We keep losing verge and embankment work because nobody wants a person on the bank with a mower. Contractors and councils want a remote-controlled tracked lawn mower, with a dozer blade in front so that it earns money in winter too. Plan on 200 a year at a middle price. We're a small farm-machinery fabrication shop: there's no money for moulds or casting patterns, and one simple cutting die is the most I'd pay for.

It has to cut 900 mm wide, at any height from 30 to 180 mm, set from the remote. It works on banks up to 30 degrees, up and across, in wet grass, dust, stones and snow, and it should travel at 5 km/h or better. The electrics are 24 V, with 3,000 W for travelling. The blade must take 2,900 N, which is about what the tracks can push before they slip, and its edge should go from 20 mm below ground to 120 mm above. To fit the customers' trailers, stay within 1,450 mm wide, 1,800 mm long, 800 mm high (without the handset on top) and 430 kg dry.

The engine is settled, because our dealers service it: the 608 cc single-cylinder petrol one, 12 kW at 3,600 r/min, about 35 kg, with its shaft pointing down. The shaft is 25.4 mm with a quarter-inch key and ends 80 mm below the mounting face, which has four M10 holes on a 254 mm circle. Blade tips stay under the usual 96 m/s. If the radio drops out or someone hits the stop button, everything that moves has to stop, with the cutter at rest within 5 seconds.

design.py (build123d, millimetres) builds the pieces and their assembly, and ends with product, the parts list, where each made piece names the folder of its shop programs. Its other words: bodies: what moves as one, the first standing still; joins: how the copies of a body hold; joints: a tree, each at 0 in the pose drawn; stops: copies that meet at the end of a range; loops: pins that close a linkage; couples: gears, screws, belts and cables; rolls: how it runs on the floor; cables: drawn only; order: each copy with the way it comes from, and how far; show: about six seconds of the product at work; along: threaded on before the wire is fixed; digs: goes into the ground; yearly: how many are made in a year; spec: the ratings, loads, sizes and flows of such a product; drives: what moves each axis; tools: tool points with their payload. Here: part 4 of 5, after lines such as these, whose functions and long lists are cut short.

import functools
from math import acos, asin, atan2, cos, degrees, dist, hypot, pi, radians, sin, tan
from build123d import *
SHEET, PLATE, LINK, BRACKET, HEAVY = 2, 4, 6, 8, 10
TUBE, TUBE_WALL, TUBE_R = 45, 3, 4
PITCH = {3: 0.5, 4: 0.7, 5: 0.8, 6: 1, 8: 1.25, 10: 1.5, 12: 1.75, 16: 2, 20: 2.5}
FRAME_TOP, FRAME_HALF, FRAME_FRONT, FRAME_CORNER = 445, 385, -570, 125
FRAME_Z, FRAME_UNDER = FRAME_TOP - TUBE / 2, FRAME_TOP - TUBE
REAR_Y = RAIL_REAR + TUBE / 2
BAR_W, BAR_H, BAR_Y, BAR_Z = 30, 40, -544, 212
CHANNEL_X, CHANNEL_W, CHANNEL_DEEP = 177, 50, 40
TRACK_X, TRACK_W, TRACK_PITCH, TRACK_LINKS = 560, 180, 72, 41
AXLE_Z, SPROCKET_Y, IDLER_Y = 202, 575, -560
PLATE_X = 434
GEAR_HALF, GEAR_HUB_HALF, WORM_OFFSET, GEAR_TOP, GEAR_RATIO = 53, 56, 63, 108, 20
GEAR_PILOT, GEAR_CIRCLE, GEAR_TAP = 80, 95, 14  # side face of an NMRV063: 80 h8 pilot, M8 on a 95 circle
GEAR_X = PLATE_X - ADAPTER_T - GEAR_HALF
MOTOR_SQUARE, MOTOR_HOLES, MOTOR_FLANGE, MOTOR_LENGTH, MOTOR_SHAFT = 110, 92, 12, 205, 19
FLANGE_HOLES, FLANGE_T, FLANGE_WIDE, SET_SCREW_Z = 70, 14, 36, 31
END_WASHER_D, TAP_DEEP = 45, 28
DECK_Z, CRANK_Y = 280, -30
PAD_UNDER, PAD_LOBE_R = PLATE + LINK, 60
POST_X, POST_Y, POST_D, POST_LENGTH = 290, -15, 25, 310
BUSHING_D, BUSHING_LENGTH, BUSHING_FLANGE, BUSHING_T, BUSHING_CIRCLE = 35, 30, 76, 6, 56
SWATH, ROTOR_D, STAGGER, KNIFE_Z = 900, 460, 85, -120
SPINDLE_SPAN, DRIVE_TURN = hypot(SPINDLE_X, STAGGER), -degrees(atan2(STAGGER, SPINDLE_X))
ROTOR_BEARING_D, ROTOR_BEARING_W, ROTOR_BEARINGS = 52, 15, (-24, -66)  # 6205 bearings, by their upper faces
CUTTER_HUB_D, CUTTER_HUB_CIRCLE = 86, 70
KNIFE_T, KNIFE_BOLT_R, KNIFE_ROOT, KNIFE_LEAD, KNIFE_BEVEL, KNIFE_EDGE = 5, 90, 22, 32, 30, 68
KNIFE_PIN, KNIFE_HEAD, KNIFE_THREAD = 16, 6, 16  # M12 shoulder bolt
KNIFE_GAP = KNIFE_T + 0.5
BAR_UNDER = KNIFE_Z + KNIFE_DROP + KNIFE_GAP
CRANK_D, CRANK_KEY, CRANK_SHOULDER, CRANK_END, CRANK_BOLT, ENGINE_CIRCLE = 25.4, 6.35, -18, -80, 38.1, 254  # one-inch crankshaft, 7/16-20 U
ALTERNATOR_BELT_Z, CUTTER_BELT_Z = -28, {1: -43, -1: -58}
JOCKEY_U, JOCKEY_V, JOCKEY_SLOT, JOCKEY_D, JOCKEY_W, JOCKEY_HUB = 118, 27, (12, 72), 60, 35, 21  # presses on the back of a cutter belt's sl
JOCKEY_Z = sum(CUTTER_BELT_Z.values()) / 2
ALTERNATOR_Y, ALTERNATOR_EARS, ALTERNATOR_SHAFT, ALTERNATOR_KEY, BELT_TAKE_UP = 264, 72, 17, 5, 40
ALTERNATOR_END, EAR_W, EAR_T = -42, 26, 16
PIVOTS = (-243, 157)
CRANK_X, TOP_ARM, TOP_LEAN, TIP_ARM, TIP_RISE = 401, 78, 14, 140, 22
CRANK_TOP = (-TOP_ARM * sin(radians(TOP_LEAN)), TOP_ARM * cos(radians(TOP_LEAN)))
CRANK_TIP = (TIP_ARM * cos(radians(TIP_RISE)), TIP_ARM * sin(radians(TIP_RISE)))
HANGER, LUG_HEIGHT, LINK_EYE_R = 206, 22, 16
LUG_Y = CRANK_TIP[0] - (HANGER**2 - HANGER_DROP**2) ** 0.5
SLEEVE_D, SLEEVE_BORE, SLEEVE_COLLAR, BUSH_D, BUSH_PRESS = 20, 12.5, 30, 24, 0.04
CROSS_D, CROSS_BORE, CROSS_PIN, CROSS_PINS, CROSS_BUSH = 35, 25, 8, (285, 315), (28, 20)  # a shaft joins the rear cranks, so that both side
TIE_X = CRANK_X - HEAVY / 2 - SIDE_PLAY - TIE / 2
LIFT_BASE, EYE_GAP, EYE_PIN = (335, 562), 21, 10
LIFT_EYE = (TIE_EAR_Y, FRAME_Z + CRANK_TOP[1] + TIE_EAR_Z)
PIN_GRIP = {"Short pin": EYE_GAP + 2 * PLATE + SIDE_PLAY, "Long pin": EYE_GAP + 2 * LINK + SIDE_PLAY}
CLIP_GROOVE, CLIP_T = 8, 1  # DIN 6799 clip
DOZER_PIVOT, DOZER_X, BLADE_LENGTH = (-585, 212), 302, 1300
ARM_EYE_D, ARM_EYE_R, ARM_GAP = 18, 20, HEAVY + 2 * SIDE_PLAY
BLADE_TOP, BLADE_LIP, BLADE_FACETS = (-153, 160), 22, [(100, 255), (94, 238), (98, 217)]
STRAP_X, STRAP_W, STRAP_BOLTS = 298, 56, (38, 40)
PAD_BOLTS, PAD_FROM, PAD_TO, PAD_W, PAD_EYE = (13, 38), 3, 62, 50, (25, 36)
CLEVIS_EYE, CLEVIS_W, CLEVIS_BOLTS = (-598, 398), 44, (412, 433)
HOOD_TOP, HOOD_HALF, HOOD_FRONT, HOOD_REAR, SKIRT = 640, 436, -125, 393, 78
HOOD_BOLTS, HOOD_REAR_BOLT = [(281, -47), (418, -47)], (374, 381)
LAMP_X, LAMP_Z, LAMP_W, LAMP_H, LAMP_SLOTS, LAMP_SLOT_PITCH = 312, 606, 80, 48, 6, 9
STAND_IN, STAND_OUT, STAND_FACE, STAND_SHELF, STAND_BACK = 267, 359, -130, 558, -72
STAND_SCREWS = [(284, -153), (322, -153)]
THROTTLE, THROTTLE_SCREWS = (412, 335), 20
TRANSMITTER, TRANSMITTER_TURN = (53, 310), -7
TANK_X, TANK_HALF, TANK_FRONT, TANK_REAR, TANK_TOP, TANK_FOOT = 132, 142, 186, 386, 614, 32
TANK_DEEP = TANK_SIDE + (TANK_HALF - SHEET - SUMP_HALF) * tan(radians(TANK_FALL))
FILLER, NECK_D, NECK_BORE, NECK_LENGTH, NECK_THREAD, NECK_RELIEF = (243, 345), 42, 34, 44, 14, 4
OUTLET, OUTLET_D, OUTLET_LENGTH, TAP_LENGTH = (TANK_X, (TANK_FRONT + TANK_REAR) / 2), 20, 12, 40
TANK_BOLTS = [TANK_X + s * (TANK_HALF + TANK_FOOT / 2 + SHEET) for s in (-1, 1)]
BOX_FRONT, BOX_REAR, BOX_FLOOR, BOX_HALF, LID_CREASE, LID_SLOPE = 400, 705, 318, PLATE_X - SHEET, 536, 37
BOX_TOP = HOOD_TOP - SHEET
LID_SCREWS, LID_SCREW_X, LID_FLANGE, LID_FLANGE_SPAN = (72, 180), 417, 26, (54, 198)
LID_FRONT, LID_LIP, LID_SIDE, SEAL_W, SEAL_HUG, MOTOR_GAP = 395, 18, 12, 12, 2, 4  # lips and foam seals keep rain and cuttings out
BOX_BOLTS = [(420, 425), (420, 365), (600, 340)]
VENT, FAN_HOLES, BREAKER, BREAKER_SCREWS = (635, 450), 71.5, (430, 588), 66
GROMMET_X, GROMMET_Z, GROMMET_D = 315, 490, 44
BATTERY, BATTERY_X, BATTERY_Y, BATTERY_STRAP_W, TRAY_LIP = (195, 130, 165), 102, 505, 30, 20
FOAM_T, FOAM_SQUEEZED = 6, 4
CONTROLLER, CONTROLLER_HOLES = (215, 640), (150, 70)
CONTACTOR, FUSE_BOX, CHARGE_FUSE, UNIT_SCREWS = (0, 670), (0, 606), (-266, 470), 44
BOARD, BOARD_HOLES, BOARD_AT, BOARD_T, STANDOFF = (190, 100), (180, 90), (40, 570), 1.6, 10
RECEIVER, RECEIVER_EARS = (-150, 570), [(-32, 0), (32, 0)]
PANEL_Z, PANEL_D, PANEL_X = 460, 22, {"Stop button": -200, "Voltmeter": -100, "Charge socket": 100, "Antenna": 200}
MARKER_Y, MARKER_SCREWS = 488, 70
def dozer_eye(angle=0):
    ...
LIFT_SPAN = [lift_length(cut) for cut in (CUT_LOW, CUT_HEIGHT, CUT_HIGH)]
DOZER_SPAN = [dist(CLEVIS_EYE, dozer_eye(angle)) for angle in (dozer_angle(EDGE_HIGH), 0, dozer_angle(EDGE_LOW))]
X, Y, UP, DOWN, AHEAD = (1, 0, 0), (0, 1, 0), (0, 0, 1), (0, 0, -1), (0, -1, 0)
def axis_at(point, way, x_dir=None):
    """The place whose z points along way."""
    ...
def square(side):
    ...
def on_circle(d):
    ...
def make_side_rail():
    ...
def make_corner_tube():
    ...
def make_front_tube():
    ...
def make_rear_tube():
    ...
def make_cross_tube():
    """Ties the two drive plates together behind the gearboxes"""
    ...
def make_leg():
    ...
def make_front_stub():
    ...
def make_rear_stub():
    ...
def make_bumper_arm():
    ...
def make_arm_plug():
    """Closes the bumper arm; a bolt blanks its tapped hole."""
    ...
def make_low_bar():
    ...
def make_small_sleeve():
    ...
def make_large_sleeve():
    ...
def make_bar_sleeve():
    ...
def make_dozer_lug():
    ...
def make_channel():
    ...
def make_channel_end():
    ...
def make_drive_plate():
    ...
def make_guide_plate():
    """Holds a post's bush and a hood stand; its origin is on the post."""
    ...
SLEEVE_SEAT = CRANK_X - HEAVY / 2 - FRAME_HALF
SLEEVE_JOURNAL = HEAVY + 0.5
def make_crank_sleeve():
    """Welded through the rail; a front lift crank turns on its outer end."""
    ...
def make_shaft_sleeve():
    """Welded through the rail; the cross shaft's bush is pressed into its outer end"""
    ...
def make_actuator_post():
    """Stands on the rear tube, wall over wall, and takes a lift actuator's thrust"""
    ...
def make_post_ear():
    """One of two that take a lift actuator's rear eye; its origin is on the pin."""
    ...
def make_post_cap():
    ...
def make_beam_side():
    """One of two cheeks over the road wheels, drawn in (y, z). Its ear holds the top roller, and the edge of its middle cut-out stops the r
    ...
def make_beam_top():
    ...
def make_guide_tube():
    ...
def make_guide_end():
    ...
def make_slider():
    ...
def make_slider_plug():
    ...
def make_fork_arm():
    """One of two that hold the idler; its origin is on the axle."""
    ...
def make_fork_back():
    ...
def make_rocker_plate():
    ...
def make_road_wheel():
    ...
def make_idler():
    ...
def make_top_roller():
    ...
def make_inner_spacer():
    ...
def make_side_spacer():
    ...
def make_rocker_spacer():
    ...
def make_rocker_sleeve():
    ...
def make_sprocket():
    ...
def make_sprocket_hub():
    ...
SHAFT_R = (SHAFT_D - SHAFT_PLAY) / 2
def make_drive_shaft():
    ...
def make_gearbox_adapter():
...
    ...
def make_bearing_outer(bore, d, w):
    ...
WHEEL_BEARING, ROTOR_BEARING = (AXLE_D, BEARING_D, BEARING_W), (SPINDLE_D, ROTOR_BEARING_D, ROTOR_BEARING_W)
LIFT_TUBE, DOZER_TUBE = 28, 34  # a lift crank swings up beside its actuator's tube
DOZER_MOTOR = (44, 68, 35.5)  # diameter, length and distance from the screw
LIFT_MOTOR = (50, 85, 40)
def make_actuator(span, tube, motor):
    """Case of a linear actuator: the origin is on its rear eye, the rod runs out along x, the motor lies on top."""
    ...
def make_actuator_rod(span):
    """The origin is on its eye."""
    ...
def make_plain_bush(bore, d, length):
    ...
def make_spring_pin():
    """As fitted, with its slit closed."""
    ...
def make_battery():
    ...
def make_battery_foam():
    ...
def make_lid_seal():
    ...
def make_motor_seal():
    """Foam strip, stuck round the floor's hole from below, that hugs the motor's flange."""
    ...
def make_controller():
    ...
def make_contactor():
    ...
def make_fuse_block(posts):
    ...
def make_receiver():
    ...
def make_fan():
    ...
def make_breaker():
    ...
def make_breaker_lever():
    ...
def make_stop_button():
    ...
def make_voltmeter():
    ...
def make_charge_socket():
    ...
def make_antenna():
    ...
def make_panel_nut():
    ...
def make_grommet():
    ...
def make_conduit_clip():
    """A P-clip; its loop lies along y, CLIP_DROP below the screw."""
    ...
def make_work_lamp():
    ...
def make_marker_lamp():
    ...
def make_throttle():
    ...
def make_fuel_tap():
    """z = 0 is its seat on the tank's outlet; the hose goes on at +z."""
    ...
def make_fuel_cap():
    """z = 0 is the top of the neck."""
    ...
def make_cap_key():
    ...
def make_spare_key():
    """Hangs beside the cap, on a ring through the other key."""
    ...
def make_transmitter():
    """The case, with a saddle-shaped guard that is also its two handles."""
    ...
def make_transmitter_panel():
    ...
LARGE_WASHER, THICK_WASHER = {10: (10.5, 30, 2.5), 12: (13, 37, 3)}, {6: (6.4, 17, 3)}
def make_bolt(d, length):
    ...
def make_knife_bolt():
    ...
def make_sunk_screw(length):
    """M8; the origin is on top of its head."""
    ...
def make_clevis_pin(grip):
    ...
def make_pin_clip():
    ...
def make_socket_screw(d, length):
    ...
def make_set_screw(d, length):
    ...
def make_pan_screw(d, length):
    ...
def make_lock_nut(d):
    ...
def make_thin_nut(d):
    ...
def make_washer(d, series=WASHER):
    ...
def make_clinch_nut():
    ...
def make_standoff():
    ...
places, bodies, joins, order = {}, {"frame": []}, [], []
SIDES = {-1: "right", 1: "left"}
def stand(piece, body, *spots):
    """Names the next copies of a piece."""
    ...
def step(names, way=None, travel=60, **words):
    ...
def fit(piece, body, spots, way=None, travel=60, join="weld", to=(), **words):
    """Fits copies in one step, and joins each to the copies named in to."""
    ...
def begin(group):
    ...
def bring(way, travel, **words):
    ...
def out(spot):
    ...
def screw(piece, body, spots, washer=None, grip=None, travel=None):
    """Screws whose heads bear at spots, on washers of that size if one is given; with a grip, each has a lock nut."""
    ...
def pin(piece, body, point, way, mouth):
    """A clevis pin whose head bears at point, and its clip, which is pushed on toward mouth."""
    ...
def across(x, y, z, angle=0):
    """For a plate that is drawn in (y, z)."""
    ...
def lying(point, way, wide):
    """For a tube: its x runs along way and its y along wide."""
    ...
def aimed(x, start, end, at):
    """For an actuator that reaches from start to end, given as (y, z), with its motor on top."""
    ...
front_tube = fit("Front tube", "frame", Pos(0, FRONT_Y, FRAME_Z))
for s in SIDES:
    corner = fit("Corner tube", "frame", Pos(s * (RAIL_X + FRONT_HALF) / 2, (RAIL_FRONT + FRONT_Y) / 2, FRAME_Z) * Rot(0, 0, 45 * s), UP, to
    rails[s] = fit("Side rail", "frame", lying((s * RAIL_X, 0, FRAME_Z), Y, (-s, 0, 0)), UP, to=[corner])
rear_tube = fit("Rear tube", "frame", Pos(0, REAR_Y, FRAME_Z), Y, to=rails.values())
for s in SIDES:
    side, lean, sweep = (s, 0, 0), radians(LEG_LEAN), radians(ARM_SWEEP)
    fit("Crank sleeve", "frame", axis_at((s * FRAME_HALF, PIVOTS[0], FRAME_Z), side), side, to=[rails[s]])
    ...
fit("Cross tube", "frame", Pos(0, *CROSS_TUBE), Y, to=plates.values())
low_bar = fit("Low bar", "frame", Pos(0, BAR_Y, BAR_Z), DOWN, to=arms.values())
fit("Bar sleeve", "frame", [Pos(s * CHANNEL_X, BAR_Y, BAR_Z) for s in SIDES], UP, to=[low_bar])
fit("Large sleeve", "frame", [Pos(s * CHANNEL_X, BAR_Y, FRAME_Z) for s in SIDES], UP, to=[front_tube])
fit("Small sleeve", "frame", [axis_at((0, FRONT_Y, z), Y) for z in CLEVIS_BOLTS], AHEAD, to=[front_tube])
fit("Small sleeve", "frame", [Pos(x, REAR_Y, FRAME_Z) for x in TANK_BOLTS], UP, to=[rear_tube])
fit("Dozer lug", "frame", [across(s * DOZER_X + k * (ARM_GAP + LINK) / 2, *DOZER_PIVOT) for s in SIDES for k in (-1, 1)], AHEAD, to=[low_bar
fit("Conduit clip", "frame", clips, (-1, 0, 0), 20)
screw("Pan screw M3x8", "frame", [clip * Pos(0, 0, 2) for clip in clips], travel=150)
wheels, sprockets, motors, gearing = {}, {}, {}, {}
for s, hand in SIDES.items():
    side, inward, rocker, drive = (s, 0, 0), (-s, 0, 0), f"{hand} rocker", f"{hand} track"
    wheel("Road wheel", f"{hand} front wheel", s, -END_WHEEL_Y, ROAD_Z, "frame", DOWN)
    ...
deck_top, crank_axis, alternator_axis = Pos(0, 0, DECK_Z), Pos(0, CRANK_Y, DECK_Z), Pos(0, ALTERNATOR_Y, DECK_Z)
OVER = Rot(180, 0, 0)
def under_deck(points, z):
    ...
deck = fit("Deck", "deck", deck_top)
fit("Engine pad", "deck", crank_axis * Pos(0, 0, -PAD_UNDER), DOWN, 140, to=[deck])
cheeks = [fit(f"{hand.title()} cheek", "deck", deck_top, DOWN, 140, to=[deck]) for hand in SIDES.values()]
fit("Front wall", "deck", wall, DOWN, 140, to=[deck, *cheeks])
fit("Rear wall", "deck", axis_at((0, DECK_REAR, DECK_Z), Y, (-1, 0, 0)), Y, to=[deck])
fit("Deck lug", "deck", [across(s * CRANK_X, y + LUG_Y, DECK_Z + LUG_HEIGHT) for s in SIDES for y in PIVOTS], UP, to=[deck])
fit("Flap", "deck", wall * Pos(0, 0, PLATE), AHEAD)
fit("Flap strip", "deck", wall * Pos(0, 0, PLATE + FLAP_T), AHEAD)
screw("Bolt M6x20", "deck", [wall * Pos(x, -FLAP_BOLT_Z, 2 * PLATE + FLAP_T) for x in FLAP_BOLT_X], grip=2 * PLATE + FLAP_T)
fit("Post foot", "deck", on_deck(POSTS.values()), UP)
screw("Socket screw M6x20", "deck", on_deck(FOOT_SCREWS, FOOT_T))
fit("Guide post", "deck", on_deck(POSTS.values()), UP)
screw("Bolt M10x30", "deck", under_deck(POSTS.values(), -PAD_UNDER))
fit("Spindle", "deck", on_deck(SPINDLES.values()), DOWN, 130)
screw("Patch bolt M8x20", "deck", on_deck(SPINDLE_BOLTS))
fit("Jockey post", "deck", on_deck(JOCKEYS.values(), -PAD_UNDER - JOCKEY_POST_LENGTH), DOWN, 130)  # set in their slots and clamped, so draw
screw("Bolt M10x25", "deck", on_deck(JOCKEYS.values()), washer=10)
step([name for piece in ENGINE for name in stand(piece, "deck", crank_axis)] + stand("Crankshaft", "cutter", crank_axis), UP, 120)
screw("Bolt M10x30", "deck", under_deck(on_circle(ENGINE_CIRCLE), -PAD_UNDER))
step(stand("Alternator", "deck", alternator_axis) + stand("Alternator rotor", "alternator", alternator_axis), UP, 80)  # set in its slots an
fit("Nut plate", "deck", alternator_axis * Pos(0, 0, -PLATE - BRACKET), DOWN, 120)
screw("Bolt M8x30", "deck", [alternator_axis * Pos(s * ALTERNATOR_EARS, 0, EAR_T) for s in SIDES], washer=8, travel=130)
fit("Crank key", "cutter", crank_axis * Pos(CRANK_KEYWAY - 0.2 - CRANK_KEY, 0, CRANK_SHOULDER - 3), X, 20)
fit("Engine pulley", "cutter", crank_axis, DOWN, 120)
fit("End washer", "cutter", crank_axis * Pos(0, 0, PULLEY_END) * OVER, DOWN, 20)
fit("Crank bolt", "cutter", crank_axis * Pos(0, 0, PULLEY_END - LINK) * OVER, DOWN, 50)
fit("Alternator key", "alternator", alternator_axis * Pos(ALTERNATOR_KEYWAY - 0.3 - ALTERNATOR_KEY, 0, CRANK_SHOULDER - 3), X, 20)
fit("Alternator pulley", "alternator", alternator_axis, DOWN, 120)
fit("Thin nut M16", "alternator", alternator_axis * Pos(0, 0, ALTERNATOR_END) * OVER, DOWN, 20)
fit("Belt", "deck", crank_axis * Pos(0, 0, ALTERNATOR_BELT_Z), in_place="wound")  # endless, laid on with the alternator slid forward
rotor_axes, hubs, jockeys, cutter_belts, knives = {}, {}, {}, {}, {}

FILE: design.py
for s, hand in SIDES.items():
    rotor, at = f"{hand} rotor", crank_axis * Pos(*SPINDLES[s]) * Rot(0, 0, 45 - 45 * s)
    begin(f"{hand} hub")
    rotor_axes[s], hubs[s] = at, fit("Cutter hub", rotor, at)
    for top, way in zip(ROTOR_BEARINGS, (UP, DOWN)):
        seat = at * Pos(0, 0, top - ROTOR_BEARING_W)
        outer = stand("Rotor bearing outer ring", rotor, seat)
        step(outer + stand("Rotor bearing inner ring", "deck", seat), way, 35)
        joins.append([outer[0], hubs[s], "press"])
        if way == UP:
            fit("Spindle spacer", "deck", at * Pos(0, 0, ROTOR_BEARINGS[1]), DOWN, 60)
    bring(DOWN, 110)
    end = at * Pos(0, 0, ROTOR_BEARINGS[1] - ROTOR_BEARING_W) * OVER
    fit("Large washer M10", "deck", end, DOWN, 20)
    screw("Patch bolt M10x25", "deck", [end * Pos(0, 0, LARGE_WASHER[10][2])])
    jockey = crank_axis * Pos(*JOCKEYS[s], JOCKEY_Z)
    jockeys[s] = stand("Jockey wheel", f"{hand} jockey", jockey)
    step(jockeys[s] + stand("Jockey hub", "deck", jockey), DOWN, 100)
    screw("Bolt M10x35", "deck", [jockey * Pos(0, 0, -JOCKEY_HUB / 2) * OVER])
for s in (1, -1):
    cutter_belts[s] = fit("Cutter belt", "deck", crank_axis * Pos(0, 0, CUTTER_BELT_Z[s]) * Rot(0, 0, DRIVE_TURN + 90 - 90 * s), in_place="wound")  # endless, laid on with the jockey backed off
begin("pans")
pan = fit("Belt pan", "deck", crank_axis * Pos(0, 0, -PAD_UNDER) * Rot(0, 0, DRIVE_TURN))
fit("Alternator pan", "deck", crank_axis * Pos(0, 0, -PAD_UNDER), Y, to=[pan])
bring(DOWN, 120)
screw("Bolt M6x10", "deck", under_deck(PAN_SCREWS, -PAD_UNDER - SHEET))
for s, hand in SIDES.items():
    rotor, at = f"{hand} rotor", rotor_axes[s]
    begin(rotor)
    fit("Cutter bar", rotor, at * Pos(0, 0, BAR_UNDER))
    for n, turn in enumerate((0, 180), 1):
        pivot = at * Rot(0, 0, turn) * Pos(KNIFE_BOLT_R, 0, 0)
        fit("Knife", f"{hand} knife {n}", pivot * Pos(0, 0, KNIFE_Z), DOWN, 20)
        fit("Knife bolt", rotor, pivot * Pos(0, 0, BAR_UNDER - KNIFE_GAP) * OVER, DOWN, 30)
        fit("Thin nut M12", rotor, pivot * Pos(0, 0, HUB_END), UP, 12)
        knives[f"{hand} knife {n}"] = (rotor, [round(v, 3) for v in (pivot * Pos(0, 0, BAR_UNDER)).position])
    bring(DOWN, 60)
    screw("Sunk screw M8x25", rotor, [at * Pos(x, y, BAR_UNDER) * OVER for x, y in on_circle(CUTTER_HUB_CIRCLE)])
bring(DOWN, 620)

# Deck lift
def crank_of(hand, end):
    return "cross shaft" if end == "rear" else f"{hand} front crank"


cross_shaft = fit("Cross shaft", "cross shaft", axis_at((0, PIVOTS[1], FRAME_Z), X, UP), UP, 60)

for s, hand in SIDES.items():
    side, inward, tie = (s, 0, 0), (-s, 0, 0), f"{hand} tie"
    bushing = Pos(s * POST_X, POST_Y, FRAME_TOP)
    fit("Guide bush", "frame", bushing, UP, 200)
    seats = [bushing * Pos(x, y, BUSHING_T) for x, y in on_circle(BUSHING_CIRCLE)]
    fit("Thick washer M6", "frame", seats, UP, 10)
    screw("Socket screw M6x16", "frame", [seat * Pos(0, 0, THICK_WASHER[6][2]) for seat in seats])
    begin(f"{hand} front crank")
    plate = fit("Lift crank", f"{hand} front crank", across(s * CRANK_X, PIVOTS[0], FRAME_Z))
    fit("Crank bush", f"{hand} front crank", across(s * CRANK_X, PIVOTS[0], FRAME_Z), side, 20, "press", [plate])
    bring(side, 25)
    journal_end, thick = axis_at((s * (FRAME_HALF + SLEEVE_SEAT + SLEEVE_JOURNAL), PIVOTS[0], FRAME_Z), side), LARGE_WASHER[12][2]
    fit("Large washer M12", "frame", journal_end, side, 10)
    screw("Bolt M12x90", "frame", [journal_end * Pos(0, 0, thick)], grip=thick + TUBE + 2 + SLEEVE_SEAT + SLEEVE_JOURNAL)
    begin(f"{hand} rear crank")
    stub = fit("Crank stub", "cross shaft", axis_at((0, PIVOTS[1], FRAME_Z), side, UP))
    fit("Shaft crank", "cross shaft", across(s * CRANK_X, PIVOTS[1], FRAME_Z), side, 20, to=[stub])
    bring(side, 140)
    fit("Spring pin", "cross shaft", [Pos(s * x, PIVOTS[1], FRAME_Z - CROSS_D / 2) for x in CROSS_PINS], UP, 40, "press", [stub, cross_shaft])
    for end, y in zip(("front", "rear"), PIVOTS):
        crank, tip, lug = crank_of(hand, end), (y + CRANK_TIP[0], FRAME_Z + CRANK_TIP[1]), (y + LUG_Y, DECK_Z + LUG_HEIGHT)
        fit("Hanger", f"{hand} {end} hanger", across(s * (CRANK_X + (HEAVY + HANGER_GAP) / 2), (tip[0] + lug[0]) / 2, (tip[1] + lug[1]) / 2, degrees(atan2(tip[1] - lug[1], tip[0] - lug[0]))), side, 25)
        for body, eye, bolt in ((crank, tip, "Patch bolt M10x20"), ("deck", lug, "Bolt M10x35")):
            seat = axis_at((s * (CRANK_X + HEAVY / 2), *eye), side)
            fit("Hanger bush", body, seat, side, 15)
            screw(bolt, body, [seat * Pos(0, 0, HANGER_GAP)], 10)
        fit("Lock nut M10", "deck", seat * Pos(0, 0, -HEAVY) * OVER, path=[[-s * 80, 0, 0], [0, 35, 0], [0, 0, 300]])
    top = FRAME_Z + CRANK_TOP[1]
    begin(tie)
    tube = fit("Tie", tie, lying((s * TIE_X, PIVOTS[0] + CRANK_TOP[0], top), Y, X))
    fit("Tie ear", tie, [across(s * TIE_X + k * (EYE_GAP + PLATE) / 2, *LIFT_EYE) for k in (-1, 1)], UP, to=[tube])
    bring(UP, 160)
    for end, y in zip(("front", "rear"), PIVOTS):
        seat = axis_at((s * (CRANK_X - HEAVY / 2), y + CRANK_TOP[0], top), inward)
        fit("Tie bush", crank_of(hand, end), seat, inward, 35)
        screw("Bolt M10x55", crank_of(hand, end), [seat * Pos(0, 0, TIE_GAP)], 10, TIE_GAP + HEAVY)
    step(stand("Lift actuator", f"{hand} lift case", aimed(s * TIE_X, LIFT_BASE, LIFT_EYE, LIFT_BASE)) + stand("Lift rod", f"{hand} lift rod", aimed(s * TIE_X, LIFT_BASE, LIFT_EYE, LIFT_EYE)), (0, -0.7, 0.7), 120)
    pin("Long pin", "frame", (s * (TIE_X + EYE_GAP / 2 + LINK), *LIFT_BASE), side, DOWN)
    pin("Short pin", tie, (s * (TIE_X + EYE_GAP / 2 + PLATE), *LIFT_EYE), side, DOWN)
tracks = {s: fit("Track", "frame", Pos(s * TRACK_X, 0, 0), in_place="wound") for s in SIDES}

# Tank
tank_top, sump = Pos(TANK_X, 0, TANK_TOP), Pos(*OUTLET, TANK_TOP - TANK_DEEP) * OVER
begin("tank")
saddle = fit("Tank saddle", "frame", tank_top)
fit("Filler neck", "frame", Pos(*FILLER, TANK_TOP), UP, to=[saddle])
trough = fit("Tank trough", "frame", tank_top, DOWN, 180, to=[saddle])
for y, k in ((TANK_FRONT, -1), (TANK_REAR, 1)):
    fit("Tank wall", "frame", axis_at((TANK_X, y, TANK_TOP), (0, k, 0), (-k, 0, 0)), (0, k, 0), to=[saddle, trough])
fit("Tank outlet", "frame", sump, DOWN, to=[trough])
fit("Fuel tap", "frame", sump * Pos(0, 0, OUTLET_LENGTH), DOWN, 20)
bring(UP, 220)
screw("Bolt M8x60", "frame", [Pos(x, REAR_Y, FRAME_TOP + SHEET) for x in TANK_BOLTS], grip=TUBE + SHEET)

# Rear box and electrics
begin("box")
tub = fit("Box tub", "frame", Location())
for s, hand in SIDES.items():
    wall = fit(f"{hand.title()} side", "frame", Location(), (s, 0, 0), to=[tub])
    seats = [slope_place(s * LID_SCREW_X, along, -SHEET) * Rot(180, 0, 0) for along in LID_SCREWS]
    fit("Clinch nut", "frame", seats, out(seats[0]), 8, "press", [wall])
    fit("Clinch nut", "frame", [axis_at((s * (BOX_HALF - SHEET), y, z), (-s, 0, 0)) for y, z in BOX_BOLTS], (-s, 0, 0), 8, "press", [wall])
fit("Battery tray", "frame", [Pos(s * BATTERY_X, BATTERY_Y, FLOOR_TOP) for s in SIDES], UP, 330, to=[tub])
board_wall, receiver_wall = (axis_at((x, BOX_FRONT, z), Y, (-1, 0, 0)) for x, z in (BOARD_AT, RECEIVER))
fit("Standoff", "frame", [board_wall * Pos(x, y) for x, y in BOARD_SCREWS] + [receiver_wall * Pos(x, y) for x, y in RECEIVER_EARS], AHEAD, 15, "press", [tub])
fit("Grommet", "frame", [axis_at((s * GROMMET_X, BOX_FRONT, GROMMET_Z), Y) for s in SIDES], AHEAD, 15, "snap", [tub])
fit("Lid seal", "frame", Pos(0, BOX_FRONT + 2 * SHEET + SEAL_W / 2, SEAL_SEAT), UP, 20, "glue", [tub])
fit("Motor seal", "frame", [Pos(s * GEAR_X, SPROCKET_Y - WORM_OFFSET, BOX_FLOOR) for s in SIDES], DOWN, 20, "glue", [tub])


def mount(piece, face, holes, fastener, parts=(), travel=40):
    """A unit on a sheet's face, screwed from behind the sheet."""
    step([name for part in (piece, *parts) for name in stand(part, "frame", face)], out(face), travel)
    screw(fastener, "frame", [face * Pos(x, y, -SHEET) * Rot(180, 0, 0) for x, y in holes])


fit("Receiver", "frame", receiver_wall * Pos(0, 0, STANDOFF), Y, 40)
screw("Pan screw M3x8", "frame", [receiver_wall * Pos(x, y, STANDOFF + SHEET) for x, y in RECEIVER_EARS], travel=30)
mount("Breaker", axis_at((SHEET - BOX_HALF, *BREAKER), X, Y), [(0, k * BREAKER_SCREWS / 2) for k in (-1, 1)], "Pan screw M4x10", ["Breaker lever"], 80)
mount("Fan", axis_at((BOX_HALF - SHEET, *VENT), (-1, 0, 0), Y), square(FAN_HOLES), "Pan screw M4x10")
for s in SIDES:
    mount("Controller", Pos(s * CONTROLLER[0], CONTROLLER[1], FLOOR_TOP) * Rot(0, 0, 180), CONTROLLER_SCREWS, "Pan screw M5x10")
mount("Contactor", Pos(*CONTACTOR, FLOOR_TOP), UNIT_HOLES, "Pan screw M5x10")
mount("Fuse box", Pos(*FUSE_BOX, FLOOR_TOP), UNIT_HOLES, "Pan screw M5x10")
mount("Charge fuses", Pos(*CHARGE_FUSE, FLOOR_TOP) * Rot(0, 0, 90), UNIT_HOLES, "Pan screw M5x10")
fit("Relay board", "frame", board_wall * Pos(0, 0, STANDOFF), Y, 40)
screw("Pan screw M3x8", "frame", [board_wall * Pos(x, y, STANDOFF + BOARD_T) for x, y in BOARD_SCREWS])
for piece, x in PANEL_X.items():
    panel = axis_at((x, BOX_REAR, PANEL_Z), Y, (-1, 0, 0))
    fit(piece, "frame", panel, Y, 50)
    fit("Panel nut", "frame", panel * Pos(0, 0, -SHEET) * Rot(180, 0, 0), AHEAD, 45)
bring(Y, 360)
for s, hand in SIDES.items():
    fit("Box shim", "frame", [across(s * (BOX_HALF + SHEET / 2), y, z) for y, z in BOX_BOLTS[:2]], UP, 110)
    fit("Box shim", "frame", across(s * (BOX_HALF + SHEET / 2), *BOX_BOLTS[2], -90), Y, 125)
    screw("Bolt M6x20", "frame", [axis_at((s * (PLATE_X + BRACKET), y, z), (s, 0, 0)) for y, z in BOX_BOLTS], washer=6)
    motor_face = Pos(s * GEAR_X, SPROCKET_Y - WORM_OFFSET, AXLE_Z + GEAR_TOP)
    motors[s] = stand("Motor", "frame", motor_face) + stand("Motor rotor", f"{hand} motor", motor_face)
    step(motors[s], UP, 380)
    screw("Socket screw M8x25", "frame", [motor_face * Pos(x, y, MOTOR_FLANGE) for x, y in square(MOTOR_HOLES)], travel=350)
fit("Battery", "frame", [Pos(s * BATTERY_X, BATTERY_Y, TRAY_TOP) for s in SIDES], UP, 330)
begin("strap")
strap = fit("Battery strap", "frame", Pos(0, BATTERY_Y, FLOOR_TOP))
fit("Battery foam", "frame", Pos(0, BATTERY_Y, TRAY_TOP + BATTERY[2] + FOAM_SQUEEZED), DOWN, 180, "glue", [strap])
bring(UP, 330)
screw("Bolt M6x12", "frame", [Pos(x, y, FLOOR_TOP + SHEET) for x, y in STRAP_SCREWS], grip=2 * SHEET)

# Dozer
for s in SIDES:
    foot = BAR_Z + BAR_H / 2
    begin(f"{SIDES[s]} channel")  # its ends are tacked on in the frame's jig, so that it fits between the two tubes
    channel = fit("Channel", "frame", lying((s * CHANNEL_X, BAR_Y + CHANNEL_DEEP / 2, foot + LINK), UP, X) * Rot(180, 0, 0))
    for z, way in ((foot, DOWN), (FRAME_UNDER - LINK, UP)):
        fit("Channel end", "frame", Pos(s * CHANNEL_X, BAR_Y, z), way, to=[channel])
    bring(AHEAD, 80)
    screw("Bolt M10x65", "frame", [Pos(s * CHANNEL_X, BAR_Y, FRAME_TOP)], grip=TUBE + LINK)
    screw("Bolt M10x60", "frame", [Pos(s * CHANNEL_X, BAR_Y, foot + LINK)], grip=BAR_H + LINK)
begin("clevis")
back = fit("Clevis back", "frame", axis_at((0, FRAME_FRONT, FRAME_Z), AHEAD, X))
fit("Clevis ear", "frame", [across(k * (EYE_GAP + PLATE) / 2, *CLEVIS_EYE) for k in (-1, 1)], AHEAD, to=[back])
bring(AHEAD, 40)
screw("Bolt M8x65", "frame", [axis_at((0, FRAME_FRONT - LINK, z), AHEAD, X) for z in CLEVIS_BOLTS], grip=TUBE + LINK)
dozer_axis = Pos(0, *DOZER_PIVOT)
for s in SIDES:
    begin(f"{SIDES[s]} push arm")
    strap = fit("Blade strap", "dozer", dozer_axis * Pos(s * STRAP_X, 0, 0))
    fit("Push arm", "dozer", across(s * DOZER_X, *DOZER_PIVOT), Y, to=[strap])
    fit("Arm bush", "frame", across(s * DOZER_X - ARM_GAP / 2, *DOZER_PIVOT), X, 20)
    bring(AHEAD, 80)
    wide = ARM_GAP + 2 * LINK
    screw("Bolt M12x40", "frame", [axis_at((s * (DOZER_X - wide / 2), *DOZER_PIVOT), (-s, 0, 0))], 12, wide)
    screw("Bolt M8x12", "frame", [places["Arm plug"][s > 0] * Pos(0, 0, HEAVY)])
step(stand("Dozer actuator", "dozer case", aimed(0, CLEVIS_EYE, dozer_eye(), CLEVIS_EYE)) + stand("Dozer rod", "dozer rod", aimed(0, CLEVIS_EYE, dozer_eye(), dozer_eye())), (0, -0.7, -0.7), 40)
pin("Short pin", "frame", (-EYE_GAP / 2 - PLATE, *CLEVIS_EYE), (-1, 0, 0), DOWN)
begin("blade")
fit("Dozer blade", "dozer", dozer_axis)
begin("blade pad")
pad = fit("Blade pad", "dozer", dozer_axis * facet_place(1, 0, 0, PLATE + HEAVY))
fit("Pad ear", "dozer", [across(k * (EYE_GAP + LINK) / 2, *dozer_eye(), BLADE_FACETS[1][1]) for k in (-1, 1)], Y, to=[pad])
bring(Y, 120)
screw("Bolt M10x16", "dozer", [dozer_axis * facet_place(1, along, 0) for along in PAD_BOLTS], washer=10)
bring(AHEAD, 200)
screw("Bolt M10x25", "dozer", [dozer_axis * facet_place(k, along, s * STRAP_X) for k, along in STRAP_HOLES for s in SIDES], 10, PLATE + LINK)
pin("Long pin", "dozer", (-EYE_GAP / 2 - LINK, *dozer_eye()), (-1, 0, 0), AHEAD)

# Stands, lamps, hood and lid
for s, hand in SIDES.items():
    lamp = axis_at((s * LAMP_X, STAND_BACK, LAMP_Z), AHEAD, X)
    begin(f"{hand} stand")
    stair = fit(f"{hand.title()} stand", "frame", Pos(0, 0, FRAME_TOP))
    fit("Clinch nut", "frame", [axis_at((s * x, y, BOX_TOP - PLATE), DOWN) for x, y in HOOD_BOLTS], DOWN, 8, "press", [stair])
    fit("Work lamp", "frame", lamp, AHEAD)
    screw("Pan screw M5x12", "frame", [lamp * Pos(k * 25, 0, -PLATE) * Rot(180, 0, 0) for k in (-1, 1)])
    bring(UP, 220)
    screw("Bolt M8x12", "frame", [Pos(s * x, y, FRAME_TOP + PLATE) for x, y in STAND_SCREWS])
hood_top = Pos(0, 0, HOOD_TOP)
begin("hood")
hood = fit("Hood", "frame", hood_top)
fit("Hood collar", "frame", hood_top, DOWN, 100, to=[hood])
mount("Throttle", hood_top * Pos(*THROTTLE), [(0, k * THROTTLE_SCREWS / 2) for k in (-1, 1)], "Pan screw M5x10")
bring(UP, 120)
screw("Bolt M6x12", "frame", [hood_top * Pos(s * x, y) for s in SIDES for x, y in (*HOOD_BOLTS, HOOD_REAR_BOLT)], washer=6)
begin("lid")
fit("Lid", "frame", Location())
mount("Marker lamp", hood_top * Pos(0, MARKER_Y), [(k * MARKER_SCREWS / 2, 0) for k in (-1, 1)], "Pan screw M4x10")
bring(UP, 180)
screw("Bolt M6x12", "frame", [slope_place(s * LID_SCREW_X, along, SHEET) for along in LID_SCREWS for s in SIDES], washer=6)
cap = Pos(*FILLER, TANK_TOP + NECK_LENGTH) * Rot(0, 0, -20)
step(stand("Fuel cap", "frame", cap) + stand("Cap key", "frame", cap) + stand("Spare key", "frame", cap), UP, 30)
handset = hood_top * Pos(*TRANSMITTER) * Rot(0, 0, TRANSMITTER_TURN)
step(stand("Transmitter", "frame", handset) + stand("Transmitter panel", "frame", handset), UP, 60)
joins.append(["Transmitter-1", hood, "rests"])  # parked there; the operator carries it at work


def copies(piece, shape):
    return [place * shape for place in places[piece]]


if __name__ == "__main__":
    assembly = Compound(children=[
        *copies("Front tube", make_front_tube()),  # Front tube
        *copies("Corner tube", make_corner_tube()),  # Corner tube
        *copies("Side rail", make_side_rail()),  # Side rail
        *copies("Rear tube", make_rear_tube()),  # Rear tube
        *copies("Crank sleeve", make_crank_sleeve()),  # Crank sleeve
        *copies("Shaft sleeve", make_shaft_sleeve()),  # Shaft sleeve
        *copies("Shaft bush", make_plain_bush(CROSS_BORE, *CROSS_BUSH)),  # Shaft bush
        *copies("Guide plate", make_guide_plate()),  # Guide plate
        *copies("Actuator post", make_actuator_post()),  # Actuator post
        *copies("Post ear", make_post_ear()),  # Post ear
        *copies("Post cap", make_post_cap()),  # Post cap
        *copies("Leg", make_leg()),  # Leg
        *copies("Bumper arm", make_bumper_arm()),  # Bumper arm
        *copies("Arm plug", make_arm_plug()),  # Arm plug
        *copies("Drive plate", make_drive_plate()),  # Drive plate
        *copies("Front stub", make_front_stub()),  # Front stub
        *copies("Rear stub", make_rear_stub()),  # Rear stub
        *copies("Beam side", make_beam_side()),  # Beam side
        *copies("Beam top", make_beam_top()),  # Beam top
        *copies("Guide tube", make_guide_tube()),  # Guide tube
        *copies("Guide end", make_guide_end()),  # Guide end
        *copies("Cross tube", make_cross_tube()),  # Cross tube
        *copies("Low bar", make_low_bar()),  # Low bar
        *copies("Bar sleeve", make_bar_sleeve()),  # Bar sleeve
        *copies("Large sleeve", make_large_sleeve()),  # Large sleeve
        *copies("Small sleeve", make_small_sleeve()),  # Small sleeve
        *copies("Dozer lug", make_dozer_lug()),  # Dozer lug
        *copies("Conduit clip", make_conduit_clip()),  # Conduit clip
        *copies("Pan screw M3x8", make_pan_screw(3, 8)),  # Pan screw M3x8
        *copies("Road wheel", make_road_wheel()),  # Road wheel
        *copies("Bearing outer ring", make_bearing_outer(*WHEEL_BEARING)),  # Bearing outer ring
        *copies("Bearing inner ring", make_bearing_inner(*WHEEL_BEARING)),  # Bearing inner ring
        *copies("Inner spacer", make_inner_spacer()),  # Inner spacer
        *copies("Side spacer", make_side_spacer()),  # Side spacer
        *copies("Axle bolt M20x100", make_bolt(20, 100)),  # Axle bolt M20x100
        *copies("Lock nut M20", make_lock_nut(20)),  # Lock nut M20
        *copies("Rocker sleeve", make_rocker_sleeve()),  # Rocker sleeve
        *copies("Rocker plate", make_rocker_plate()),  # Rocker plate
        *copies("Axle bolt M20x110", make_bolt(20, 110)),  # Axle bolt M20x110
        *copies("Rocker spacer", make_rocker_spacer()),  # Rocker spacer
        *copies("Slider", make_slider()),  # Slider
        *copies("Slider plug", make_slider_plug()),  # Slider plug
        *copies("Fork back", make_fork_back()),  # Fork back
        *copies("Fork arm", make_fork_arm()),  # Fork arm
        *copies("Idler", make_idler()),  # Idler
        *copies("Bolt M16x70", make_bolt(16, 70)),  # Bolt M16x70
        *copies("Thin nut M16", make_thin_nut(16)),  # Thin nut M16
        *copies("Top roller", make_top_roller()),  # Top roller
        *copies("Worm", make_worm()),  # Worm
        *copies("Worm wheel", make_worm_wheel()),  # Worm wheel
        *copies("Gearbox", make_gearbox()),  # Gearbox
        *copies("Gearbox adapter", make_gearbox_adapter()),  # Gearbox adapter
        *copies("Sunk screw M8x30", make_sunk_screw(30)),  # Sunk screw M8x30
        *copies("Flange bearing insert", make_flange_insert()),  # Flange bearing insert
        *copies("Flange bearing", make_flange_housing()),  # Flange bearing
        *copies("Bolt M10x40", make_bolt(10, 40)),  # Bolt M10x40
        *copies("Drive shaft", make_drive_shaft()),  # Drive shaft
        *copies("Shaft key", make_shaft_key()),  # Shaft key
        *copies("Set screw M6x8", make_set_screw(6, 8)),  # Set screw M6x8
        *copies("Sprocket hub", make_sprocket_hub()),  # Sprocket hub
        *copies("Sprocket", make_sprocket()),  # Sprocket
        *copies("End washer", make_end_washer()),  # End washer
        *copies("Patch bolt M10x25", make_bolt(10, 25)),  # Patch bolt M10x25
        *copies("Deck", make_deck()),  # Deck
        *copies("Engine pad", make_engine_pad()),  # Engine pad
        *copies("Right cheek", make_right_cheek()),  # Right cheek
        *copies("Left cheek", make_left_cheek()),  # Left cheek
        *copies("Front wall", make_front_wall()),  # Front wall
        *copies("Rear wall", make_rear_wall()),  # Rear wall
        *copies("Deck lug", make_deck_lug()),  # Deck lug
        *copies("Clinch nut", make_clinch_nut()),  # Clinch nut
        *copies("Flap", make_flap()),  # Flap
        *copies("Flap strip", make_flap_strip()),  # Flap strip
        *copies("Bolt M6x20", make_bolt(6, 20)),  # Bolt M6x20
        *copies("Lock nut M6", make_lock_nut(6)),  # Lock nut M6
        *copies("Post foot", make_post_foot()),  # Post foot
        *copies("Socket screw M6x20", make_socket_screw(6, 20)),  # Socket screw M6x20
        *copies("Guide post", make_guide_post()),  # Guide post
        *copies("Bolt M10x30", make_bolt(10, 30)),  # Bolt M10x30
        *copies("Spindle", make_spindle()),  # Spindle
        *copies("Patch bolt M8x20", make_bolt(8, 20)),  # Patch bolt M8x20
        *copies("Jockey post", make_jockey_post()),  # Jockey post
        *copies("Engine block", make_engine_block()),  # Engine block
        *copies("Engine shroud", make_engine_shroud()),  # Engine shroud
        *copies("Fan guard", make_fan_guard()),  # Fan guard
        *copies("Rocker cover", make_rocker_cover()),  # Rocker cover
        *copies("Air cleaner", make_air_cleaner()),  # Air cleaner
        *copies("Carburettor", make_carburettor()),  # Carburettor
        *copies("Choke servo", make_choke_servo()),  # Choke servo
        *copies("Muffler", make_muffler()),  # Muffler
        *copies("Muffler cage", make_muffler_cage()),  # Muffler cage
        *copies("Starter", make_starter()),  # Starter
        *copies("Solenoid", make_solenoid()),  # Solenoid
        *copies("Terminal boot", make_terminal_boot()),  # Terminal boot
        *copies("Oil tube", make_oil_tube()),  # Oil tube
        *copies("Fuel filter", make_fuel_filter()),  # Fuel filter
        *copies("Dipstick", make_dipstick()),  # Dipstick
        *copies("Crankshaft", make_crankshaft()),  # Crankshaft
        *copies("Alternator", make_alternator()),  # Alternator
        *copies("Alternator rotor", make_alternator_rotor()),  # Alternator rotor
        *copies("Nut plate", make_nut_plate()),  # Nut plate
        *copies("Washer M8", make_washer(8)),  # Washer M8
        *copies("Bolt M8x30", make_bolt(8, 30)),  # Bolt M8x30
        *copies("Crank key", make_square_key(CRANK_KEY, 56)),  # Crank key
        *copies("Engine pulley", make_engine_pulley()),  # Engine pulley
        *copies("Alternator key", make_square_key(ALTERNATOR_KEY, 16)),  # Alternator key
        *copies("Alternator pulley", make_alternator_pulley()),  # Alternator pulley
        *copies("Belt", make_belt()),  # Belt
        *copies("Cutter hub", make_cutter_hub()),  # Cutter hub
        *copies("Rotor bearing outer ring", make_bearing_outer(*ROTOR_BEARING)),  # Rotor bearing outer ring
        *copies("Rotor bearing inner ring", make_bearing_inner(*ROTOR_BEARING)),  # Rotor bearing inner ring
        *copies("Spindle spacer", make_spindle_spacer()),  # Spindle spacer
        *copies("Large washer M10", make_washer(10, LARGE_WASHER)),  # Large washer M10
        *copies("Jockey wheel", make_jockey_wheel()),  # Jockey wheel
        *copies("Jockey hub", make_jockey_hub()),  # Jockey hub
        *copies("Cutter belt", make_cutter_belt()),  # Cutter belt
        *copies("Belt pan", make_belt_pan()),  # Belt pan
        *copies("Alternator pan", make_alternator_pan()),  # Alternator pan
        *copies("Bolt M6x10", make_bolt(6, 10)),  # Bolt M6x10
        *copies("Cutter bar", make_cutter_bar()),  # Cutter bar
        *copies("Knife", make_knife()),  # Knife
        *copies("Knife bolt", make_knife_bolt()),  # Knife bolt
        *copies("Thin nut M12", make_thin_nut(12)),  # Thin nut M12
        *copies("Sunk screw M8x25", make_sunk_screw(25)),  # Sunk screw M8x25
        *copies("Crank bolt", make_bolt(11.11, CRANK_BOLT)),  # Crank bolt
        *copies("Cross shaft", make_cross_shaft()),  # Cross shaft
        *copies("Guide bush", make_guide_bush()),  # Guide bush
        *copies("Thick washer M6", make_washer(6, THICK_WASHER)),  # Thick washer M6
        *copies("Socket screw M6x16", make_socket_screw(6, 16)),  # Socket screw M6x16
        *copies("Lift crank", make_lift_crank()),  # Lift crank
        *copies("Crank bush", make_plain_bush(SLEEVE_D, BUSH_D, HEAVY)),  # Crank bush
        *copies("Large washer M12", make_washer(12, LARGE_WASHER)),  # Large washer M12
        *copies("Bolt M12x90", make_bolt(12, 90)),  # Bolt M12x90
        *copies("Lock nut M12", make_lock_nut(12)),  # Lock nut M12
        *copies("Crank stub", make_crank_stub()),  # Crank stub
        *copies("Shaft crank", make_shaft_crank()),  # Shaft crank
        *copies("Spring pin", make_spring_pin()),  # Spring pin
        *copies("Hanger", make_hanger()),  # Hanger
        *copies("Hanger bush", make_hanger_bush()),  # Hanger bush
        *copies("Washer M10", make_washer(10)),  # Washer M10
        *copies("Patch bolt M10x20", make_bolt(10, 20)),  # Patch bolt M10x20
        *copies("Bolt M10x35", make_bolt(10, 35)),  # Bolt M10x35
        *copies("Lock nut M10", make_lock_nut(10)),  # Lock nut M10
        *copies("Tie", make_tie()),  # Tie
        *copies("Tie ear", make_tie_ear()),  # Tie ear
        *copies("Tie bush", make_tie_bush()),  # Tie bush
        *copies("Bolt M10x55", make_bolt(10, 55)),  # Bolt M10x55

        *copies("Lift actuator", make_actuator(LIFT_SPAN, LIFT_TUBE, LIFT_MOTOR)),  # Lift actuator
        *copies("Lift rod", make_actuator_rod(LIFT_SPAN)),  # Lift rod
        *copies("Long pin", make_clevis_pin(PIN_GRIP["Long pin"])),  # Long pin
        *copies("Pin clip", make_pin_clip()),  # Pin clip
        *copies("Short pin", make_clevis_pin(PIN_GRIP["Short pin"])),  # Short pin
        *copies("Track", make_track()),  # Track
        *copies("Tank saddle", make_tank_saddle()),  # Tank saddle
        *copies("Filler neck", make_filler_neck()),  # Filler neck
        *copies("Tank trough", make_tank_trough()),  # Tank trough
        *copies("Tank wall", make_tank_wall()),  # Tank wall
        *copies("Tank outlet", make_tank_outlet()),  # Tank outlet
        *copies("Fuel tap", make_fuel_tap()),  # Fuel tap
        *copies("Bolt M8x60", make_bolt(8, 60)),  # Bolt M8x60
        *copies("Lock nut M8", make_lock_nut(8)),  # Lock nut M8
        *copies("Box tub", make_box_tub()),  # Box tub
        *copies("Right side", make_right_side()),  # Right side
        *copies("Left side", make_left_side()),  # Left side
        *copies("Battery tray", make_battery_tray()),  # Battery tray
        *copies("Standoff", make_standoff()),  # Standoff
        *copies("Grommet", make_grommet()),  # Grommet
        *copies("Lid seal", make_lid_seal()),  # Lid seal
        *copies("Motor seal", make_motor_seal()),  # Motor seal
        *copies("Receiver", make_receiver()),  # Receiver
        *copies("Breaker", make_breaker()),  # Breaker
        *copies("Breaker lever", make_breaker_lever()),  # Breaker lever
        *copies("Pan screw M4x10", make_pan_screw(4, 10)),  # Pan screw M4x10
        *copies("Fan", make_fan()),  # Fan
        *copies("Controller", make_controller()),  # Controller
        *copies("Pan screw M5x10", make_pan_screw(5, 10)),  # Pan screw M5x10
        *copies("Contactor", make_contactor()),  # Contactor
        *copies("Fuse box", make_fuse_block(6)),  # Fuse box
        *copies("Charge fuses", make_fuse_block(3)),  # Charge fuses
        *copies("Relay board", make_relay_board()),  # Relay board
        *copies("Stop button", make_stop_button()),  # Stop button
        *copies("Panel nut", make_panel_nut()),  # Panel nut
        *copies("Voltmeter", make_voltmeter()),  # Voltmeter
        *copies("Charge socket", make_charge_socket()),  # Charge socket
        *copies("Antenna", make_antenna()),  # Antenna
        *copies("Box shim", make_box_shim()),  # Box shim
        *copies("Washer M6", make_washer(6)),  # Washer M6
        *copies("Motor", make_motor()),  # Motor
        *copies("Motor rotor", make_motor_rotor()),  # Motor rotor
        *copies("Socket screw M8x25", make_socket_screw(8, 25)),  # Socket screw M8x25
        *copies("Battery", make_battery()),  # Battery
        *copies("Battery strap", make_battery_strap()),  # Battery strap
        *copies("Battery foam", make_battery_foam()),  # Battery foam
        *copies("Bolt M6x12", make_bolt(6, 12)),  # Bolt M6x12
        *copies("Channel", make_channel()),  # Channel
        *copies("Channel end", make_channel_end()),  # Channel end
        *copies("Bolt M10x65", make_bolt(10, 65)),  # Bolt M10x65
        *copies("Bolt M10x60", make_bolt(10, 60)),  # Bolt M10x60
        *copies("Clevis back", make_clevis_back()),  # Clevis back
        *copies("Clevis ear", make_clevis_ear()),  # Clevis ear
        *copies("Bolt M8x65", make_bolt(8, 65)),  # Bolt M8x65
        *copies("Blade strap", make_blade_strap()),  # Blade strap
        *copies("Push arm", make_push_arm()),  # Push arm
        *copies("Arm bush", make_arm_bush()),  # Arm bush
        *copies("Washer M12", make_washer(12)),  # Washer M12
        *copies("Bolt M12x40", make_bolt(12, 40)),  # Bolt M12x40
        *copies("Bolt M8x12", make_bolt(8, 12)),  # Bolt M8x12
        *copies("Dozer actuator", make_actuator(DOZER_SPAN, DOZER_TUBE, DOZER_MOTOR)),  # Dozer actuator
        *copies("Dozer rod", make_actuator_rod(DOZER_SPAN)),  # Dozer rod
        *copies("Dozer blade", make_dozer_blade()),  # Dozer blade
        *copies("Blade pad", make_blade_pad()),  # Blade pad
        *copies("Pad ear", make_pad_ear()),  # Pad ear
        *copies("Bolt M10x16", make_bolt(10, 16)),  # Bolt M10x16
        *copies("Bolt M10x25", make_bolt(10, 25)),  # Bolt M10x25
        *copies("Right stand", make_right_stand()),  # Right stand
        *copies("Work lamp", make_work_lamp()),  # Work lamp
        *copies("Pan screw M5x12", make_pan_screw(5, 12)),  # Pan screw M5x12
        *copies("Left stand", make_left_stand()),  # Left stand
        *copies("Hood", make_hood()),  # Hood
        *copies("Hood collar", make_hood_collar()),  # Hood collar
        *copies("Throttle", make_throttle()),  # Throttle
        *copies("Lid", make_lid()),  # Lid
        *copies("Marker lamp", make_marker_lamp()),  # Marker lamp
        *copies("Fuel cap", make_fuel_cap()),  # Fuel cap
        *copies("Cap key", make_cap_key()),  # Cap key
        *copies("Spare key", make_spare_key()),  # Spare key
        *copies("Transmitter", make_transmitter()),  # Transmitter
        *copies("Transmitter panel", make_transmitter_panel()),  # Transmitter panel
    ])

BLACK, ZINC = "#0e0f12 paint", "zinc steel"
STEEL, TURNED = "mild steel S235", "free-cutting steel 11SMnPb30"


def made(material, finish, *names, **words):
    return {name: {"folder": name.lower().replace(" ", "_"), "material": material, "finish": finish, **words} for name in names}


def bought(name, finish, material, grams, *threads):
    return {"bought": name, "finish": finish, "material": material, "grams": grams, **({"threads": list(threads)} if threads else {})}


def thread(d, start, end, male=False, pitch=None):
    return {"male": male, "d": d, "pitch": pitch or PITCH[d], "from": list(start), "to": list(end)}


def tapped(d, holes, deep=10):
    return [thread(d, (x, y, 0), (x, y, deep)) for x, y in holes]


def part_threaded(d, length, grams):
    return bought(f"hexagon bolt ISO4014 M{d}x{length} 8.8", ZINC, "steel", grams, thread(d, (0, 0, 2 * d + 6 - length), (0, 0, -length), True))


def patched(d, length, grams):
    return bought(f"hexagon bolt M{d}x{length} 8.8 with locking patch DIN 267-27", ZINC, "steel", grams, thread(d, (0, 0, 0), (0, 0, -length), True))


# Bolts are of class 8.8. A screw with neither lock nut nor patch is set with threadlocker, which the joins don't list
STANDARDS = {"Bolt": "ISO4017", "Socket screw": "ISO4762", "Sunk screw": "ISO10642", "Set screw": "ISO4026", "Pan screw": "ISO7045", "Lock nut": "ISO7040", "Thin nut": "ISO4035", "Washer": "ISO7089"}
ENGINE_NAME = "petrol motor: 608 cc OHV engine, vertical shaft, 12 kW at 3600 rpm, with 24 V starter"
GEARBOX_NAME, MOTOR_NAME = "worm gearbox size 63, 20:1, sealed", "brushless motor 24 V 1500 W 3000 rpm, 110 mm, with Hall sensors and spring brake"  # one such motor for each track
LIFT_NAME = "linear actuator 24 V 96 W, 4000 N, holds 8000 N, 6 mm/s, 120 stroke, self-locking screw, adjustable limit switches, overload cut-out"
DOZER_NAME = "linear actuator 24 V 96 W, 5000 N, holds 10000 N, 5 mm/s, 100 stroke, self-locking screw, adjustable limit switches, overload cut-out"
ALTERNATOR_NAME, FLANGE_NAME, BEARING_NAME = "alternator 28 V 80 A with regulator", "flange bearing unit UCF205", "sealed ball bearing 6204-2RS"
BREAKER_NAME, CAP_NAME, RADIO_NAME = "DC main switch and circuit breaker 24 V 160 A", "locking fuel cap M42 with NBR seal, one-way roll-over vent and two keys", "radio transmitter 2.4 GHz, 10 channels, with its own battery"
ROTOR_BEARING_NAME, JOCKEY_NAME = "sealed ball bearing 6205-2RS", "flat idler pulley 60 x 35 on a sealed ball bearing, 10 bore"
PANEL_THREAD = thread(PANEL_D, (0, 0, 0), (0, 0, -16), True, 1)
DARK, ALLOY = "#2b2d30 plastic", "aluminium"

pieces = {
    **made(STEEL, BLACK, "Side rail", "Corner tube", "Front tube", "Rear tube", "Cross tube", "Leg", "Front stub", "Rear stub", "Bumper arm", "Arm plug", "Low bar", "Small sleeve", "Large sleeve", "Bar sleeve", "Dozer lug", "Channel", "Channel end", "Drive plate", "Guide plate",
           "Crank sleeve", "Shaft sleeve", "Actuator post", "Post ear", "Post cap", "Beam side", "Beam top", "Guide tube", "Guide end", "Slider", "Slider plug", "Fork back", "Fork arm", "Rocker plate", "Sprocket hub",
           "Deck", "Left cheek", "Right cheek", "Front wall", "Rear wall", "Engine pad", "Deck lug", "Flap strip", "Belt pan", "Alternator pan", "Lift crank", "Shaft crank", "Cross shaft", "Hanger", "Tie", "Tie ear",
           "Blade strap", "Push arm", "Blade pad", "Pad ear", "Hood", "Hood collar", "Left stand", "Right stand",
           "Tank saddle", "Tank trough", "Tank wall", "Filler neck", "Tank outlet", "Box tub", "Left side", "Right side", "Lid", "Battery tray", "Battery strap"),
    **made(STEEL, ZINC, "End washer", "Nut plate", "Clevis back", "Clevis ear", "Box shim"),
    **made("structural steel S355", BLACK, "Cutter bar", "Dozer blade", "Crank stub"),
    **made(TURNED, ZINC, "Inner spacer", "Side spacer", "Rocker spacer", "Rocker sleeve", "Hanger bush", "Tie bush", "Arm bush", "Post foot", "Engine pulley", "Alternator pulley", "Spindle spacer", "Jockey post"),
    **made("steel C45", BLACK, "Idler"),
    **made("steel C45", ZINC, "Drive shaft", "Spindle", "Cutter hub"),
    **made("aluminium 6061-T6", "aluminium", "Gearbox adapter", "Road wheel", "Top roller"),
    **made("phosphor bronze", "bronze", "Guide bush"),
    **made("hardened shaft steel", "chrome", "Guide post"),
    **made("wear steel 450 HB", BLACK, "Knife", "Sprocket"),
    **made("rubber NR", "black rubber", "Flap"),
    **made("FR4", "green", "Relay board"),
    **{name: {"bought": f"{STANDARDS[kind]} {size}"} for name in places for kind, _, size in [name.rpartition(" ")] if kind in STANDARDS},
    "Bearing inner ring": bought(BEARING_NAME, "steel", "steel", 40),
    "Bearing outer ring": bought(BEARING_NAME, "steel", "steel", 68),
    "Rotor bearing inner ring": bought(ROTOR_BEARING_NAME, "steel", "steel", 48),
    "Rotor bearing outer ring": bought(ROTOR_BEARING_NAME, "steel", "steel", 82),
    "Clinch nut": {"bought": "CLINCH M6"},
    "Standoff": {"bought": f"STANDOFF M3x{STANDOFF}"},
    "Axle bolt M20x100": part_threaded(20, 100, 320),
    "Axle bolt M20x110": part_threaded(20, 110, 345),
    **{name: bought(f"grooved clevis pin {EYE_PIN} h11, grip {grip:g}", ZINC, "steel", 27) for name, grip in PIN_GRIP.items()},
    "Pin clip": {"bought": f"DIN6799 {CLIP_GROOVE}"},
    "Patch bolt M8x20": patched(8, 20, 13),
    "Patch bolt M10x20": patched(10, 20, 22),
    "Patch bolt M10x25": patched(10, 25, 25),
    **{f"Large washer M{d}": bought(f"large washer ISO7093 M{d}", ZINC, "steel", grams) for d, grams in ((10, 12), (12, 22))},
    "Thick washer M6": bought("thick washer DIN7349 M6", ZINC, "steel", 5),
    "Knife bolt": bought("mower blade bolt M12 10.9 with locking patch, hardened shoulder 16 x 5.5", ZINC, "steel", 45, thread(12, (0, 0, -KNIFE_GAP), (0, 0, -KNIFE_GAP - KNIFE_THREAD), True)),
    "Spring pin": bought("spring pin ISO8752 8x35", "blackened steel", "steel", 8),
    "Crank bolt": bought("hexagon bolt 7/16-20 UNF x 1 1/2 grade 8 with locking patch", ZINC, "steel", 41, thread(11.11, (0, 0, 0), (0, 0, -CRANK_BOLT), True, 1.27)),
    "Shaft key": bought("parallel key DIN6885 A 8x7x50", "steel", "steel", 21),
    "Crank key": bought("square key 1/4 x 1/4 x 2 3/16", "steel", "steel", 18),
    "Alternator key": bought("parallel key DIN6885 B 5x5x16", "steel", "steel", 3),
    "Crank bush": bought("bronze plain bush 20 x 24 x 10", "bronze", "phosphor bronze", 12),
    "Shaft bush": bought("bronze plain bush 25 x 28 x 20", "bronze", "phosphor bronze", 22),
    "Flange bearing": bought(FLANGE_NAME, BLACK, "cast iron", 680),
    "Flange bearing insert": bought(FLANGE_NAME, "steel", "steel", 120, thread(6, (19, 0, SET_SCREW_Z), (SHAFT_R, 0, SET_SCREW_Z))),
    "Track": bought("rubber track belt 180 x 72 x 41", "#3a3c3f rubber", "rubber NR", 24000),
    "Belt": bought("cogged V belt AX33, 13 x 8", "black rubber", "rubber CR", 95),
    "Cutter belt": bought("wrapped aramid mower V belt A32, 13 x 8", "black rubber", "rubber CR", 95),
    "Jockey wheel": bought(JOCKEY_NAME, ZINC, "steel", 190),
    "Jockey hub": bought(JOCKEY_NAME, "steel", "steel", 55),
    "Engine block": bought(ENGINE_NAME, "#55585c paint", ALLOY, 17500, *tapped(10, on_circle(ENGINE_CIRCLE), TAP_DEEP)),
    "Crankshaft": bought(ENGINE_NAME, "blackened steel", "steel", 10500, thread(11.11, (0, 0, CRANK_END), (0, 0, CRANK_END + 32), False, 1.27)),
    "Engine shroud": bought(ENGINE_NAME, DARK, "PP", 1000),
    "Fan guard": bought(ENGINE_NAME, DARK, "PP", 180),
    "Rocker cover": bought(ENGINE_NAME, "aluminium", ALLOY, 300),
    "Air cleaner": bought(ENGINE_NAME, DARK, "PP", 650),
    "Carburettor": bought(ENGINE_NAME, "#8b8d8f paint", ALLOY, 650),
    "Choke servo": bought(ENGINE_NAME, DARK, "ABS", 90),
    "Muffler": bought(ENGINE_NAME, "#303234 paint", "steel", 1600),
    "Muffler cage": bought(ENGINE_NAME, BLACK, "steel", 420),
    "Starter": bought(ENGINE_NAME, "#45484b paint", "steel", 1600),
    "Solenoid": bought(ENGINE_NAME, "black plastic", "steel", 220),
    "Terminal boot": bought(ENGINE_NAME, "#f2622b plastic", "PVC", 10),
    "Oil tube": bought(ENGINE_NAME, "black plastic", "PA6", 240),
    "Fuel filter": bought(ENGINE_NAME, "clear", "PA6", 20),
    "Dipstick": bought(ENGINE_NAME, "#f2cf1d plastic", "PA6", 40),
    "Alternator": bought(ALTERNATOR_NAME, "#45484b paint", ALLOY, 2800),
    "Alternator rotor": bought(ALTERNATOR_NAME, "steel", "steel", 2000, thread(16, (0, 0, ALTERNATOR_END + 2), (0, 0, ALTERNATOR_END - 11), True)),
    "Gearbox": bought(GEARBOX_NAME, BLACK, ALLOY, 3900, *[thread(8, (s * GEAR_HALF, y, z), (s * (GEAR_HALF - GEAR_TAP), y, z)) for s, y, z in GEAR_HOLES],
                      *[thread(8, (x, y - WORM_OFFSET, GEAR_TOP), (x, y - WORM_OFFSET, GEAR_TOP - 14)) for x, y in square(MOTOR_HOLES)]),
    "Worm wheel": bought(GEARBOX_NAME, "bronze", "phosphor bronze", 1650),
    "Worm": bought(GEARBOX_NAME, "steel", "steel", 650),
